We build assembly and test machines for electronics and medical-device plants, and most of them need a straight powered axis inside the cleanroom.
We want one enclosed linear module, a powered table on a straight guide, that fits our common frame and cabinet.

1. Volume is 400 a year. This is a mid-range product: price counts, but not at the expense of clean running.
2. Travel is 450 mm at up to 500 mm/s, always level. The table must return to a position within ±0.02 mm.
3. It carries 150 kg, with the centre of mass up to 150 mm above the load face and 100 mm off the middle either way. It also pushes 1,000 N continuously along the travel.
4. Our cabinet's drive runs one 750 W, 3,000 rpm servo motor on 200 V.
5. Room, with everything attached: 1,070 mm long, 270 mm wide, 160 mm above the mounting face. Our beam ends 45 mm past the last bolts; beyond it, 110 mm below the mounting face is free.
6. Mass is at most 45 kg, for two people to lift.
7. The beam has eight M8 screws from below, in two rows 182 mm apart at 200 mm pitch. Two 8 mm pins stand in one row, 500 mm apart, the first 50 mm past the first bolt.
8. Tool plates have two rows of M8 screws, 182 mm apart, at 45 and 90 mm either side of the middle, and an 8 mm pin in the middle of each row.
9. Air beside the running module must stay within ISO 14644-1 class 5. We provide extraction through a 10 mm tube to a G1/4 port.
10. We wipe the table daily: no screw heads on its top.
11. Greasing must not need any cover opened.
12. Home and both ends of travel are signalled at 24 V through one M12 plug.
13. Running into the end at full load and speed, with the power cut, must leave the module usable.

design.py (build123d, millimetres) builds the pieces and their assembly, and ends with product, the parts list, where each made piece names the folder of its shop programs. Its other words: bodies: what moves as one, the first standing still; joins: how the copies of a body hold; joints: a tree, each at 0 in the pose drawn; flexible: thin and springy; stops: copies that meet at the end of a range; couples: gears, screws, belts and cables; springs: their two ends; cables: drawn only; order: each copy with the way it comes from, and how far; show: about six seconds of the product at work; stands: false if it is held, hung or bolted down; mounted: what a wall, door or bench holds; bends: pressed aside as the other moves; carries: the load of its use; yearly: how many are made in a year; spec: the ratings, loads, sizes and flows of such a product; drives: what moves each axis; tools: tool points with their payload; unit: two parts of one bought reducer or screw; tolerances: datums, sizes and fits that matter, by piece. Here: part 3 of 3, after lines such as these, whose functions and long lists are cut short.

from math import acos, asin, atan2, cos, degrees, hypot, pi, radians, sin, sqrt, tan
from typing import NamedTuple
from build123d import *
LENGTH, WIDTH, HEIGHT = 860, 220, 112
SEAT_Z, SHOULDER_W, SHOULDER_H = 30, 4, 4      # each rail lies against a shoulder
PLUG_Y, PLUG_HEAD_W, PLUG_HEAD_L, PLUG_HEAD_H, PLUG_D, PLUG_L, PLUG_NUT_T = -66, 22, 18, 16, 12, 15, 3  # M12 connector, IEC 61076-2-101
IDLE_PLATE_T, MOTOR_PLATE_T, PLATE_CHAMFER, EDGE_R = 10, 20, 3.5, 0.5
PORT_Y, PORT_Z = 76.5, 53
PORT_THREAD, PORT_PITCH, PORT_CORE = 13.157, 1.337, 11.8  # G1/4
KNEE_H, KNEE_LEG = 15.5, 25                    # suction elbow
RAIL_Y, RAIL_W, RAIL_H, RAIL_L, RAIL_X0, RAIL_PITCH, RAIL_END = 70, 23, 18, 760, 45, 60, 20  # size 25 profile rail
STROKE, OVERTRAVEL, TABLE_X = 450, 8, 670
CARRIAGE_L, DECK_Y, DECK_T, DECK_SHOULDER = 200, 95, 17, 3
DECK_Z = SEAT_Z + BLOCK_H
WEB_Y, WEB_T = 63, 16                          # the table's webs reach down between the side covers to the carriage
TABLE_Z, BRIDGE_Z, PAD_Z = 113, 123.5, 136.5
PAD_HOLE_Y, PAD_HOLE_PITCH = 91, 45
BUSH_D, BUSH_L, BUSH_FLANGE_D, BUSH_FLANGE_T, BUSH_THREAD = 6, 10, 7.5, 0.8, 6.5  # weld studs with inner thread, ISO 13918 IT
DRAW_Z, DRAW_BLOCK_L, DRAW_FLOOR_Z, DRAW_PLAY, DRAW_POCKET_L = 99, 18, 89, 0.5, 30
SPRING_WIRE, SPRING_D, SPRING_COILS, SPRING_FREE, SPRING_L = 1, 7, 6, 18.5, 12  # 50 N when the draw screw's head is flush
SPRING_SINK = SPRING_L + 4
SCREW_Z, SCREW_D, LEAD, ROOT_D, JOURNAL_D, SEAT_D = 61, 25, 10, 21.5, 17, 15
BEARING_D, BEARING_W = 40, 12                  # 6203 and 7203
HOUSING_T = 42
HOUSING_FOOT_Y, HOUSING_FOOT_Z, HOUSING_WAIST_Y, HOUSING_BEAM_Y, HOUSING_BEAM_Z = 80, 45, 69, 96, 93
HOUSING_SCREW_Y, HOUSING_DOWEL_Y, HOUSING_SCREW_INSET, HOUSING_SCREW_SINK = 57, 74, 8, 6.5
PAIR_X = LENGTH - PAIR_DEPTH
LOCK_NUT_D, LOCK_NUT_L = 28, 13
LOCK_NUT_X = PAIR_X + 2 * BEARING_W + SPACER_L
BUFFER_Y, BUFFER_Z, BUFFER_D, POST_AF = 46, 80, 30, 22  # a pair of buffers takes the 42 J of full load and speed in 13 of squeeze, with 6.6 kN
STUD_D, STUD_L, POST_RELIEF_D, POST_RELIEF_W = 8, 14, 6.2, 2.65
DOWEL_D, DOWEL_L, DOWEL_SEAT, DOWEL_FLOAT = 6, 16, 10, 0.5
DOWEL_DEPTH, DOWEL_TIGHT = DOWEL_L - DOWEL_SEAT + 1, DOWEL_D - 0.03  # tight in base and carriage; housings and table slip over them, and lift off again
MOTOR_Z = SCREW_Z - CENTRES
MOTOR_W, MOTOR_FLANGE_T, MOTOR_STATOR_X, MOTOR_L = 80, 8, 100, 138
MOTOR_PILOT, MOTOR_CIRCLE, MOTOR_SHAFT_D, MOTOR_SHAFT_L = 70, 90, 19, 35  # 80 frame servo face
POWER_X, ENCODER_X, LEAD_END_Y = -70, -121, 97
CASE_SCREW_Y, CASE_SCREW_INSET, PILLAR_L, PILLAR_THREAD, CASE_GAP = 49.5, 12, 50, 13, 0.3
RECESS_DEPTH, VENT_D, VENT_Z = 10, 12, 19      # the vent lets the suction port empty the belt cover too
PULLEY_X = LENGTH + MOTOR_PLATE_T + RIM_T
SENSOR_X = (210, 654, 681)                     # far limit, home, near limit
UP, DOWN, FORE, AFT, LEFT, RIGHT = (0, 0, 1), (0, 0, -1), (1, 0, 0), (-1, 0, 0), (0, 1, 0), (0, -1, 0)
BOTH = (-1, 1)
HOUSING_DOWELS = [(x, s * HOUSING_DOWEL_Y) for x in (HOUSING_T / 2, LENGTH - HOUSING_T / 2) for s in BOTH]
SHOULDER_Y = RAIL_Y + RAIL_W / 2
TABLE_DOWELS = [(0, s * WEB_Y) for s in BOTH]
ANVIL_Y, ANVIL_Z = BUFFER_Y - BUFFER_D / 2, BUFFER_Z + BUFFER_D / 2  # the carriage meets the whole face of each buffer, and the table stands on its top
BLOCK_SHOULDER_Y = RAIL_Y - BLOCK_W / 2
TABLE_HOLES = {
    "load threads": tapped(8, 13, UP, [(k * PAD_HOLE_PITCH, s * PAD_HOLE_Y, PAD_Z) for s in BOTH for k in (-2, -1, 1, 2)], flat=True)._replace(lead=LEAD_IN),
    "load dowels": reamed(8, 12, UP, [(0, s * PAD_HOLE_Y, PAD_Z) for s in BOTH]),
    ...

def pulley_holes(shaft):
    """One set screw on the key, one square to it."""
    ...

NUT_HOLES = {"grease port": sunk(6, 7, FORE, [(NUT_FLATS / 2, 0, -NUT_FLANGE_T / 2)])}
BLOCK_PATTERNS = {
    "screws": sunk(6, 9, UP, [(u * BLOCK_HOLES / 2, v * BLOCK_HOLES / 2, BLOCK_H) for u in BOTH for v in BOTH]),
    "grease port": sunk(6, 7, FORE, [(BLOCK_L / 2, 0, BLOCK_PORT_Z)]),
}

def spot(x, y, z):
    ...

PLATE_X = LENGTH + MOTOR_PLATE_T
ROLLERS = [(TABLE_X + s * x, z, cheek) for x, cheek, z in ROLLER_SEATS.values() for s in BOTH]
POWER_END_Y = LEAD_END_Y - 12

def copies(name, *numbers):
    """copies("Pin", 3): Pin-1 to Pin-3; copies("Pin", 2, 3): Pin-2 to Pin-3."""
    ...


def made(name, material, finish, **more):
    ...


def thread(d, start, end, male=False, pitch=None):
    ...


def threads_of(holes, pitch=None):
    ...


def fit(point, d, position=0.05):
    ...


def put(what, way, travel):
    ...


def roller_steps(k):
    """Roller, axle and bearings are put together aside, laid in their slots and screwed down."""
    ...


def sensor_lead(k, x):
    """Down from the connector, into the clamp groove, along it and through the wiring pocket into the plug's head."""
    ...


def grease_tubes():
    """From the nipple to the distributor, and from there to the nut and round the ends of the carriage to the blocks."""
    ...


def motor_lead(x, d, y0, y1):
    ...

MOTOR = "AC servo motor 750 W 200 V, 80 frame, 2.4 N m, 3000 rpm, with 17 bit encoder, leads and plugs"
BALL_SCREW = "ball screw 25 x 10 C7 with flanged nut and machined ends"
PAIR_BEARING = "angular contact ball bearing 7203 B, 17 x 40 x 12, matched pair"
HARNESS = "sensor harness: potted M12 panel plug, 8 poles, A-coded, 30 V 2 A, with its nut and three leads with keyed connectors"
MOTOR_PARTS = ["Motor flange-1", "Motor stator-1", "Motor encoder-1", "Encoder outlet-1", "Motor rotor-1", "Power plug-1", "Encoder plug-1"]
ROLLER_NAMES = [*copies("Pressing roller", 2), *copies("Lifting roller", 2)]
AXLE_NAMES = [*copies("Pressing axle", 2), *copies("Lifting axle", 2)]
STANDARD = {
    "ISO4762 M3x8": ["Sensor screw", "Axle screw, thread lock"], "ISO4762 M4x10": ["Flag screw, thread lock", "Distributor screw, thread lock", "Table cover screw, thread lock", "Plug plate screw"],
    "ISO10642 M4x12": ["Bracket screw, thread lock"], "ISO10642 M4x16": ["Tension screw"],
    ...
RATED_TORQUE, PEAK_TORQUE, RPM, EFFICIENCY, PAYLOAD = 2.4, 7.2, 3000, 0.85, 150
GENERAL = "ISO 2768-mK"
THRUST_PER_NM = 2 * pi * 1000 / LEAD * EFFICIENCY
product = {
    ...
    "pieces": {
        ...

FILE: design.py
        **made("Idle end plate", "aluminium 6061-T6", "#161616 anodised"),
        **made("Motor plate", "aluminium 6061-T6", "#161616 anodised"),
        **made("Idle housing", "aluminium 6061-T6", "anodised aluminium"),
        **made("Fixed housing", "aluminium 6061-T6", "anodised aluminium"),
        **made("Bearing retainer", "steel C45", "blackened steel"),
        **made("Bearing spacer", "steel C45", "blackened steel"),
        **made("Idle buffer post", "free-cutting steel 11SMnPb30", "zinc steel", threads=[thread(STUD_D, (0, 0, -POST_RELIEF_W), (0, 0, -STUD_L), male=True)]),
        **made("Carriage", "aluminium 6063-T6", "anodised aluminium"),
        **made("Table", "aluminium 6063-T6", "anodised aluminium"),
        **made("Roller bracket", "aluminium 6061-T6", "anodised aluminium"),
        **made("Table cover", "steel DC01", "#5c5c5c paint"),
        **made("Pressing roller", "acetal (POM)", "white plastic"),
        **made("Lifting roller", "acetal (POM)", "white plastic"),
        **made("Pressing axle", "stainless steel 303", "stainless steel"),
        **made("Lifting axle", "stainless steel 303", "stainless steel"),
        **made("Sensor flag", "structural steel S355", "#5c5c5c paint"),
        **made("Sensor nut", "mild steel S235", "zinc steel"),
        **made("Locking plate", "mild steel S235", "zinc steel"),
        **made("Plug plate", "steel DC01", "zinc steel"),
        **made("Belt cover", "steel DC01", "#007474 paint"),
        **{name: {"bought": size, "finish": "steel" if size.startswith(("BEARING", "ISO2338")) else "nickel"} for size, names in STANDARD.items() for name in names},  # screws and clips are plated, for the cleanroom
        "Motor flange": {"bought": MOTOR, "material": "aluminium", "finish": "aluminium", "grams": 160},
        "Motor stator": {"bought": MOTOR, "material": "steel", "finish": "#2a2a2a paint", "grams": 1700},
        "Motor encoder": {"bought": MOTOR, "material": "aluminium", "finish": "#8c8c8c paint", "grams": 280},
        "Encoder outlet": {"bought": MOTOR, "material": "PA6", "finish": "black plastic", "grams": 5},
        "Motor rotor": {"bought": MOTOR, "material": "steel", "finish": "steel", "grams": 840},
        "Power plug": {"bought": MOTOR, "material": "PA6", "finish": "black plastic", "grams": 4},
        "Encoder plug": {"bought": MOTOR, "material": "PA6", "finish": "black plastic", "grams": 6},
        "Ball screw": {"bought": BALL_SCREW, "material": "steel", "finish": "steel", "grams": 3050,
                       "threads": [thread(JOURNAL_D, (0, 0, LOCK_NUT_X - 2), (0, 0, PULLEY_X), male=True, pitch=1)]},
        "Ball nut": {"bought": BALL_SCREW, "material": "steel", "finish": "steel", "grams": 560, "threads": threads_of(NUT_HOLES["grease port"], 1)},
        "Guide rail": {"bought": "profile rail size 25, 23 x 18 x 760", "material": "steel", "finish": "steel", "grams": 2030},
        "Guide block": {"bought": "ball guide block for profile rail size 25, 48 x 83, C 16.3 kN", "material": "steel", "finish": "steel", "grams": 400,
                        "threads": [t for holes in BLOCK_PATTERNS.values() for t in threads_of(holes, 1)]},
        "Grease nipple": {"bought": "grease nipple DIN 71412 C M6, 90 degrees, with a barb for 4 mm tube", "material": "steel", "finish": "zinc steel", "grams": 9,
                          "threads": [thread(6, (0, 0, 0), (0, 0, -8), male=True)]},
        "Grease elbow": {"bought": "swivel push-in elbow M6 for 4 mm grease tube", "material": "brass", "finish": "nickel", "grams": 9, "threads": [thread(6, (0, 0, 0), (0, 0, -5), male=True)]},
        "Grease distributor": {"bought": "progressive grease distributor, five outlets, push-in for 4 mm tube", "material": "steel", "finish": "zinc steel", "grams": 210},
        "Shaft seal": {"bought": "radial shaft seal 24 x 32 x 4, NBR", "material": "rubber NBR", "finish": "black rubber", "grams": 3},
        "Fixed bearing inner ring": {"bought": PAIR_BEARING, "material": "steel", "finish": "steel", "grams": 21},
        "Fixed bearing outer ring": {"bought": PAIR_BEARING, "material": "steel", "finish": "steel", "grams": 44},
        "Lock nut": {"bought": "precision lock nut M17 x 1", "material": "steel", "finish": "blackened steel", "grams": 36,
                     "threads": [thread(JOURNAL_D, (0, 0, 0), (0, 0, LOCK_NUT_L), pitch=1), thread(4, (LOCK_NUT_D / 2, 0, LOCK_NUT_L / 2), (JOURNAL_D / 2, 0, LOCK_NUT_L / 2))]},
        "Circlip": {"bought": "circlip DIN 471 17 x 1", "material": "spring steel", "finish": "blackened steel", "grams": 1, "flexible": True},
        "Buffer": {"bought": "urethane buffer 30 x 40 with M8 stud, 22 J at 13 mm", "material": "rubber", "finish": "black rubber", "grams": 50, "threads": [thread(STUD_D, (0, 0, 0), (0, 0, -STUD_L), male=True)]},
        **{name: {"bought": f"toothed pulley HTD 30-5M-20, one flange, bore {shaft} H7 with keyway and two M5", "material": "aluminium", "finish": "anodised aluminium", "grams": grams,
                  "threads": [t for holes in pulley_holes(shaft).values() for t in threads_of(holes)]} for name, shaft, grams in (("Motor pulley", MOTOR_SHAFT_D, 112), ("Screw pulley", SEAT_D, 124))},
        "Toothed belt": {"bought": "toothed belt HTD 370-5M-20, 5 mm pitch", "material": "rubber", "finish": "black rubber", "grams": 28},
        "Motor key": {"bought": "parallel key DIN 6885 A 6 x 6 x 25", "material": "steel", "finish": "steel", "grams": 7},
        "Screw key": {"bought": "parallel key DIN 6885 A 5 x 5 x 25", "material": "steel", "finish": "steel", "grams": 5},
        "Magnetic tape": {"bought": "self-adhesive magnetic tape 4.8 x 1.5", "material": "bonded ferrite", "finish": "black plastic", "grams": 22},
        "Weld stud": {"bought": "weld stud with inner thread ISO 13918 IT M4, 6 x 10", "material": "mild steel S235", "finish": "#5c5c5c paint", "grams": 2,
                      "threads": [thread(4, (0, 0, BUSH_L), (0, 0, BUSH_L - BUSH_THREAD))]},
        "Hole plug": {"bought": "push-in plug for an 8 mm hole, NBR", "material": "rubber NBR", "finish": "black rubber", "grams": 0.3},
        "Hex spacer": {"bought": "hexagon spacer M4 x 50, male and female", "material": "steel", "finish": "zinc steel", "grams": 16,
                       "threads": [thread(4, (0, 0, 0), (0, 0, -8), male=True), thread(4, (0, 0, PILLAR_L), (0, 0, PILLAR_L - PILLAR_THREAD))]},
        "Suction elbow": {"bought": "push-in elbow G1/4 for 10 mm tube", "material": "PBT", "finish": "white plastic", "grams": 24,
                          "threads": [thread(PORT_THREAD, (0, 0, 0), (0, 0, -8), male=True, pitch=PORT_PITCH)]},
        "Photo sensor": {"bought": "slotted photo sensor, T shape, 5 mm slot, 24 V 35 mA", "material": "PBT", "finish": "#b4dede plastic", "grams": 3},
        "Sensor plug": {"bought": HARNESS, "material": "brass", "finish": "nickel", "grams": 20, "threads": [thread(PLUG_D, (0, 0, 0), (0, 0, -PLUG_L), male=True, pitch=1)]},
        "Plug nut": {"bought": HARNESS, "material": "brass", "finish": "nickel", "grams": 3, "threads": [thread(PLUG_D, (0, 0, 0), (0, 0, PLUG_NUT_T), pitch=1)]},
        "Sensor connector": {"bought": HARNESS, "material": "PA6", "finish": "#b4dede plastic", "grams": 1},
    },
    "bodies": {
        "frame": ["Base-1"],
        "table": ["Table-1", "Carriage-1", "Table cover-1", "Ball nut-1", "Sensor flag-1", "Grease nipple-1", "Grease distributor-1", *AXLE_NAMES,
                  *(copy for name, count in (("Guide block", 4), ("Grease elbow", 5), ("Block screw", 16), ("Ball nut screw", 6), ("Table screw", 8), ("Table dowel", 2),
                                             ("Roller bracket", 4), ("Bracket screw, thread lock", 8), ("Weld stud", 4), ("Table cover screw, thread lock", 4),
                                             ("Distributor screw, thread lock", 2), ("Roller bearing inner ring", 8), ("Axle screw, thread lock", 8),
                                             ("Flag screw, thread lock", 2)) for copy in copies(name, count))],
        "screw": ["Ball screw-1", *copies("Fixed bearing inner ring", 2), *copies("Bearing spacer", 2), "Lock nut-1", "Lock nut set screw-1", "Floating bearing inner ring-1", "Circlip-1",
                  "Screw key-1", "Screw pulley-1", *copies("Pulley set screw, thread lock", 3, 4)],
        "rotor": ["Motor rotor-1", "Motor key-1", "Motor pulley-1", *copies("Pulley set screw, thread lock", 2)],
        **{f"roller {k}": [name, *copies("Roller bearing outer ring", 2 * k - 1, 2 * k)] for k, name in enumerate(ROLLER_NAMES, 1)},
    },
    "joins": [
        *([f"Magnetic tape-{k}", f"Side cover-{k}", "glue"] for k in (1, 2)),
        *([stud, "Table cover-1", "weld"] for stud in copies("Weld stud", 4)),  # capacitor discharge stud welding, in a template, before the powder coat
        *([plug, "Base-1", "press"] for plug in copies("Hole plug", 4)),
        *([pin, "Base-1", "press"] for pin in copies("Housing dowel", 4)),
        *([pin, "Carriage-1", "press"] for pin in copies("Table dowel", 2)),
        *([f"Roller bearing outer ring-{j}", ROLLER_NAMES[(j - 1) // 2], "press"] for j in range(1, 9)),
        ["Floating bearing inner ring-1", "Ball screw-1", "press"],
        ["Shaft seal-1", "Fixed housing-1", "press"], ["Shaft seal-2", "Bearing retainer-1", "press"],
        *([f"Sensor connector-{k}", f"Photo sensor-{k}", "press"] for k in (1, 2, 3)),
        ["Circlip-1", "Ball screw-1", "snap"],
    ],

    "joints": [
        {"name": "travel", "type": "slide", "on": "frame", "moves": "table", "at": spot(TABLE_X, 0, SCREW_Z), "axis": list(FORE), "range": [-STROKE - OVERTRAVEL, OVERTRAVEL]},
        {"name": "screw", "type": "hinge", "on": "frame", "moves": "screw", "at": spot(PAIR_X + BEARING_W, 0, SCREW_Z), "axis": list(FORE)},
        {"name": "rotor", "type": "hinge", "on": "frame", "moves": "rotor", "at": spot(LENGTH, 0, MOTOR_Z), "axis": list(FORE)},
        *({"name": f"roller {k}", "type": "hinge", "on": "table", "moves": f"roller {k}", "at": spot(x, 0, z), "axis": list(LEFT)} for k, (x, z, _) in enumerate(ROLLERS, 1)),
    ],
    "stops": [{"joint": "travel", "at": -STROKE - OVERTRAVEL, "between": ["Carriage-1", "Buffer-1"]}, {"joint": "travel", "at": OVERTRAVEL, "between": ["Carriage-1", "Buffer-3"]}],
    "couples": [
        {"follows": "screw", "drive": "travel", "ratio": -360 / LEAD, "between": ["Ball screw-1", "Ball nut-1"], "unit": True},
        {"follows": "rotor", "drive": "screw", "between": ["Motor pulley-1", "Screw pulley-1"], "belt": "Toothed belt-1"},
        *({"follows": f"roller {k}", "drive": "travel", "between": [name, "Sealing strip-1"], "friction": True} for k, name in enumerate(ROLLER_NAMES, 1)),
    ],
    "springs": [{"copy": "Draw spring-1", "from": ["frame", spot(PLATE_X - SPRING_SINK, 0, DRAW_Z)], "to": ["frame", spot(PLATE_X - SPRING_SINK + SPRING_L, 0, DRAW_Z)]}],
    "bends": [["Sealing strip-1", name] for name in ROLLER_NAMES],
    "drives": [{"joint": "travel", "by": ["Motor stator-1", "Motor rotor-1"], "rated": round(RATED_TORQUE * THRUST_PER_NM, -1), "peak": round(PEAK_TORQUE * THRUST_PER_NM - 50, -2),
                "speed": RPM / 60 * LEAD, "brake": False}],
    "tools": [{"on": "Table-1", "at": spot(TABLE_X, 0, PAD_Z), "payload_kg": PAYLOAD}],
    "carries": [{"on": ["Table-1"], "newtons": round(PAYLOAD * 9.81, -1)}],
    # The motor has no holding brake: these ratings are for a level axis.
    # Servo drive, its braking resistor, safety relay and 24 V supply stand in the cabinet.
    # Emergency stop, category 1 of IEC 60204-1: the relay's instant contact has the drive brake at peak torque, 40 ms and 10 mm from full load and speed;
    # its delayed contacts open the drive's two torque-off inputs 0.2 s later. A limit sensor starts the same braking, and the buffers take what is left.
    # On loss of mains or a fault of the drive, its dynamic brake, a relay that is closed at rest, shorts the motor's phases.
    # Motor rail: from the drive, 3 x 200 V, 5.1 A rated and 15.3 A peak; power lead 4 x 0.75 mm2 (U, V, W, earth) and its 4-pole plug.
    # The drive's overload model guards the motor's winding, and a 10 A breaker the drive's supply.
    # Encoder rail: from the drive, 5 V 0.2 A; shielded lead and its 9-pole plug to the drive's feedback input.
    # Sensor rail: 24 V 0.11 A; a keyed connector on each sensor, and three leads to the M12 plug: pin 1 +24 V, 3 0 V, 4 far limit, 5 home, 6 near limit, to the drive's inputs.
    "cables": [
        motor_lead(POWER_X, 6, MOTOR_W / 2 + 20, POWER_END_Y),
        motor_lead(ENCODER_X, 7, MOTOR_W / 2 + 6.5, LEAD_END_Y),
        *(sensor_lead(k, x) for k, x in enumerate(SENSOR_X)),
        *grease_tubes(),  # nylon, 4 x 2.5; all ride on the table
    ],
    "order": [
        {"put": ["Base-1"]},
        {"group": "sensor plug", "steps": [{"put": ["Plug plate-1"]}, put("Sensor plug-1", UP, 20), put("Plug nut-1", DOWN, 15)]},
        put("@sensor plug", DOWN, 25), put(copies("Plug plate screw", 2), DOWN, 15),  # the leads are passed out into the groove first; after this the base stays upright, on two trestles
        put(copies("Guide rail", 2), UP, 60), put(copies("Rail screw", 26), UP, 70),  # each rail is cramped to its shoulder while its screws are drawn tight
        put(["Guide block-1", "Guide block-3"], FORE, 300), put(["Guide block-2", "Guide block-4"], FORE, 170),
        put(["Grease elbow-1", "Grease elbow-3"], AFT, 15), put(["Grease elbow-2", "Grease elbow-4"], FORE, 15),
        {"group": "carriage", "steps": [
            {"put": ["Carriage-1"]},
            put(copies("Table dowel", 2), UP, 20), put("Grease distributor-1", UP, 30), put(copies("Distributor screw, thread lock", 2), UP, 30)]},
        put("@carriage", UP, 60),
        put(copies("Block screw", 9, 16), UP, 60), put(copies("Block screw", 8), UP, 60),  # first the blocks that lie on the carriage's shoulder, then those that float, all on their rails
        put(copies("Housing dowel", 4), UP, 60),
        {"group": "fixed housing", "steps": [{"put": ["Fixed housing-1"]}, put("Shaft seal-1", FORE, 40), put(copies("Buffer", 3, 4), AFT, 20)]},
        put("@fixed housing", UP, 90), put(copies("Housing screw", 5, 8), UP, 100),
        {"group": "ball screw", "steps": [{"put": ["Ball screw-1", "Ball nut-1"]}, put("Grease elbow-5", UP, 15), put("Bearing spacer-1", FORE, 105)]},
        put("@ball screw", AFT, 930),
        *(put([f"Fixed bearing inner ring-{k}", f"Fixed bearing outer ring-{k}"], FORE, 95) for k in (1, 2)),
        {"group": "retainer", "steps": [{"put": ["Bearing retainer-1"]}, put("Shaft seal-2", AFT, 10)]},
        put("@retainer", FORE, 70), put(copies("Retainer screw", 4), FORE, 25),
        put("Bearing spacer-2", FORE, 70), put("Lock nut-1", FORE, 60), put("Lock nut set screw-1", UP, 10),
        put(copies("Ball nut screw", 6), AFT, 30),  # with the carriage run to the open idle end, and only snug
        {"group": "idle housing", "steps": [{"put": ["Idle housing-1"]}, put(copies("Idle buffer post", 2), FORE, 20), put(copies("Buffer", 2), FORE, 20)]},
        {"put": ["@idle housing"], "path": [[0, 0, DOWEL_L - DOWEL_SEAT + 0.2], [-130, 0, 0]]}, put(copies("Housing screw", 4), UP, 100),
        put(["Floating bearing inner ring-1", "Floating bearing outer ring-1"], AFT, 25), put("Circlip-1", AFT, 10),  # now the nut screws are drawn tight, through the idle housing
        put("Idle end plate-1", AFT, 15), put(copies("End plate screw", 6), FORE, 50), put("Suction elbow-1", AFT, 15),
        # The grease tubes are plugged in while the carriage lies open; the nipple's tube comes with the table, and is reached through the hatch.
        {"group": "table", "steps": [{"put": ["Table-1"]}, put(copies("Roller bracket", 4), DOWN, 30), put(copies("Bracket screw, thread lock", 8), DOWN, 35), put("Grease nipple-1", LEFT, 20)]},
        put("@table", UP, 30), put(copies("Table screw", 8), UP, 60), *roller_steps(3), *roller_steps(4),
        put("Motor plate-1", FORE, 70), put(copies("Motor plate screw", 4), FORE, 30),
        put("Draw block-1", UP, 30), put("Sealing strip-1", UP, 50), put("Strip clamp-1", UP, 15), put(copies("Clamp screw", 2), UP, 20),  # only started, as pins for the strip
        *roller_steps(1), *roller_steps(2),
        put("Draw spring-1", FORE, 25), put("Draw screw-1", FORE, 50),  # turned in until its head is flush, which holds the strip taut
        {"group": "table cover", "steps": [{"put": ["Table cover-1"]}, put(copies("Weld stud", 4), DOWN, 25)]},
        # The cover's screws go up through the base on a long straight bit. In service a hex key reaches them from the side, with the side covers off.
        put("@table cover", UP, 30), put(copies("Table cover screw, thread lock", 4), DOWN, 135), put(copies("Hole plug", 4), DOWN, 10),
        *(step for k, way in ((1, RIGHT), (2, LEFT)) for step in (
            {"group": f"side cover {k}", "steps": [{"put": [f"Side cover-{k}"]}, put(f"Magnetic tape-{k}", UP, 10)]}, put(f"@side cover {k}", way, 50))),
        put(copies("Side cover screw", 6), UP, 70), put(copies("Cover end screw", 4), UP, 20),
        put("Strip clamp-2", UP, 15), put(copies("Clamp screw", 3, 4), UP, 20),  # both clamps are drawn tight after a stroke to and fro
        put("Locking plate-1", FORE, 15),
        {"group": "motor", "steps": [
            {"put": MOTOR_PARTS},
            put("Motor key-1", UP, 10), put("Motor pulley-1", FORE, 40), put("Pulley set screw, thread lock-1", UP, 15), put("Pulley set screw, thread lock-2", LEFT, 15)]},
        put("@motor", AFT, 60), put(copies("Motor screw", 4), AFT, 35),
        put("Screw key-1", UP, 10), put("Toothed belt-1", FORE, 45),
        put("Screw pulley-1", FORE, 45), put("Pulley set screw, thread lock-3", UP, 15), put("Pulley set screw, thread lock-4", RIGHT, 15),
        put("Tension screw-1", DOWN, 20),
        put(copies("Hex spacer", 4), FORE, 15), put("Belt cover-1", FORE, 60), put(copies("Belt cover screw", 4), FORE, 15),
        put(copies("Sensor nut", 3), AFT, 720), put(copies("Photo sensor", 3), RIGHT, 20), put(copies("Sensor screw", 6), RIGHT, 20), put(copies("Sensor connector", 3), DOWN, 10),
        put("Sensor flag-1", UP, 80), put(copies("Flag screw, thread lock", 2), RIGHT, 20),
    ],
    "show": [{"move": {"travel": -STROKE}, "seconds": 1.6}, {"move": {"travel": -STROKE / 3}, "seconds": 1.2}, {"move": {"travel": -2 * STROKE / 3}, "seconds": 1}, {"move": {"travel": 0}, "seconds": 1.6}],
    "stands": False,
    "mounted": ["Base-1"],
    "tolerances": {
        "Base": {"general": GENERAL, "datums": [[LENGTH / 2, 0, 0], [LENGTH / 2, SHOULDER_Y, SEAT_Z + SHOULDER_H / 2]],
                 "features": [*({"at": [LENGTH / 2, s * RAIL_Y, SEAT_Z], "place": 0.05, "ra": 0.8} for s in BOTH),
                              {"at": [LENGTH / 2, -SHOULDER_Y, SEAT_Z + SHOULDER_H / 2], "place": 0.05},
                              *(fit((x, y, SEAT_Z - DOWEL_SEAT / 2), DOWEL_TIGHT, 0.1) for x, y in HOUSING_DOWELS)]},
        **{name: {"general": GENERAL, "datums": [[HOUSING_T / 2, 0, SEAT_Z], [0, BUFFER_Y, HOUSING_BEAM_Z]],
                  "features": [fit((BEARING_W, 0, SCREW_Z), BEARING_D), fit((HOUSING_T / 2, HOUSING_DOWEL_Y, SEAT_Z + DOWEL_DEPTH / 2), DOWEL_D)]}
           for name in ("Idle housing", "Fixed housing")},
        "Carriage": {"general": GENERAL, "datums": [[0, RAIL_Y, DECK_Z], [0, BLOCK_SHOULDER_Y, DECK_Z - DECK_SHOULDER / 2]],
                     "features": [fit((x, y, ANVIL_Z - DOWEL_SEAT / 2), DOWEL_TIGHT) for x, y in TABLE_DOWELS]},
        "Table": {"general": GENERAL, "datums": [[PAD_HOLE_PITCH, WEB_Y, ANVIL_Z]],
                  "features": [*({"at": [PAD_HOLE_PITCH / 2, s * PAD_HOLE_Y, PAD_Z], "place": 0.03} for s in BOTH),
                               *(fit((x, y, z - 5), 8) for x, y, z in TABLE_HOLES["load dowels"].points)]},
    },
    "spec": {
        "grams": 33000,
        "size": [960, None, 230],
        "mates": [["Table-1", "M8"], ["Base-1", "M8"], ["Idle end plate-1", "G1/4"]],
        "volts": 200, "watts": 750, "rpm": RPM,
        # Suction, from the belt cover through the vent and the body to the elbow; the body stands a few pascal under the room
        "flows": [{"of": "air", "bar": 0, "in": spot(PLATE_X - 2, 0, VENT_Z), "out": spot(-IDLE_PLATE_T - KNEE_H, PORT_Y, PORT_Z - KNEE_LEG + 5), "bore": 7}],
    },
}
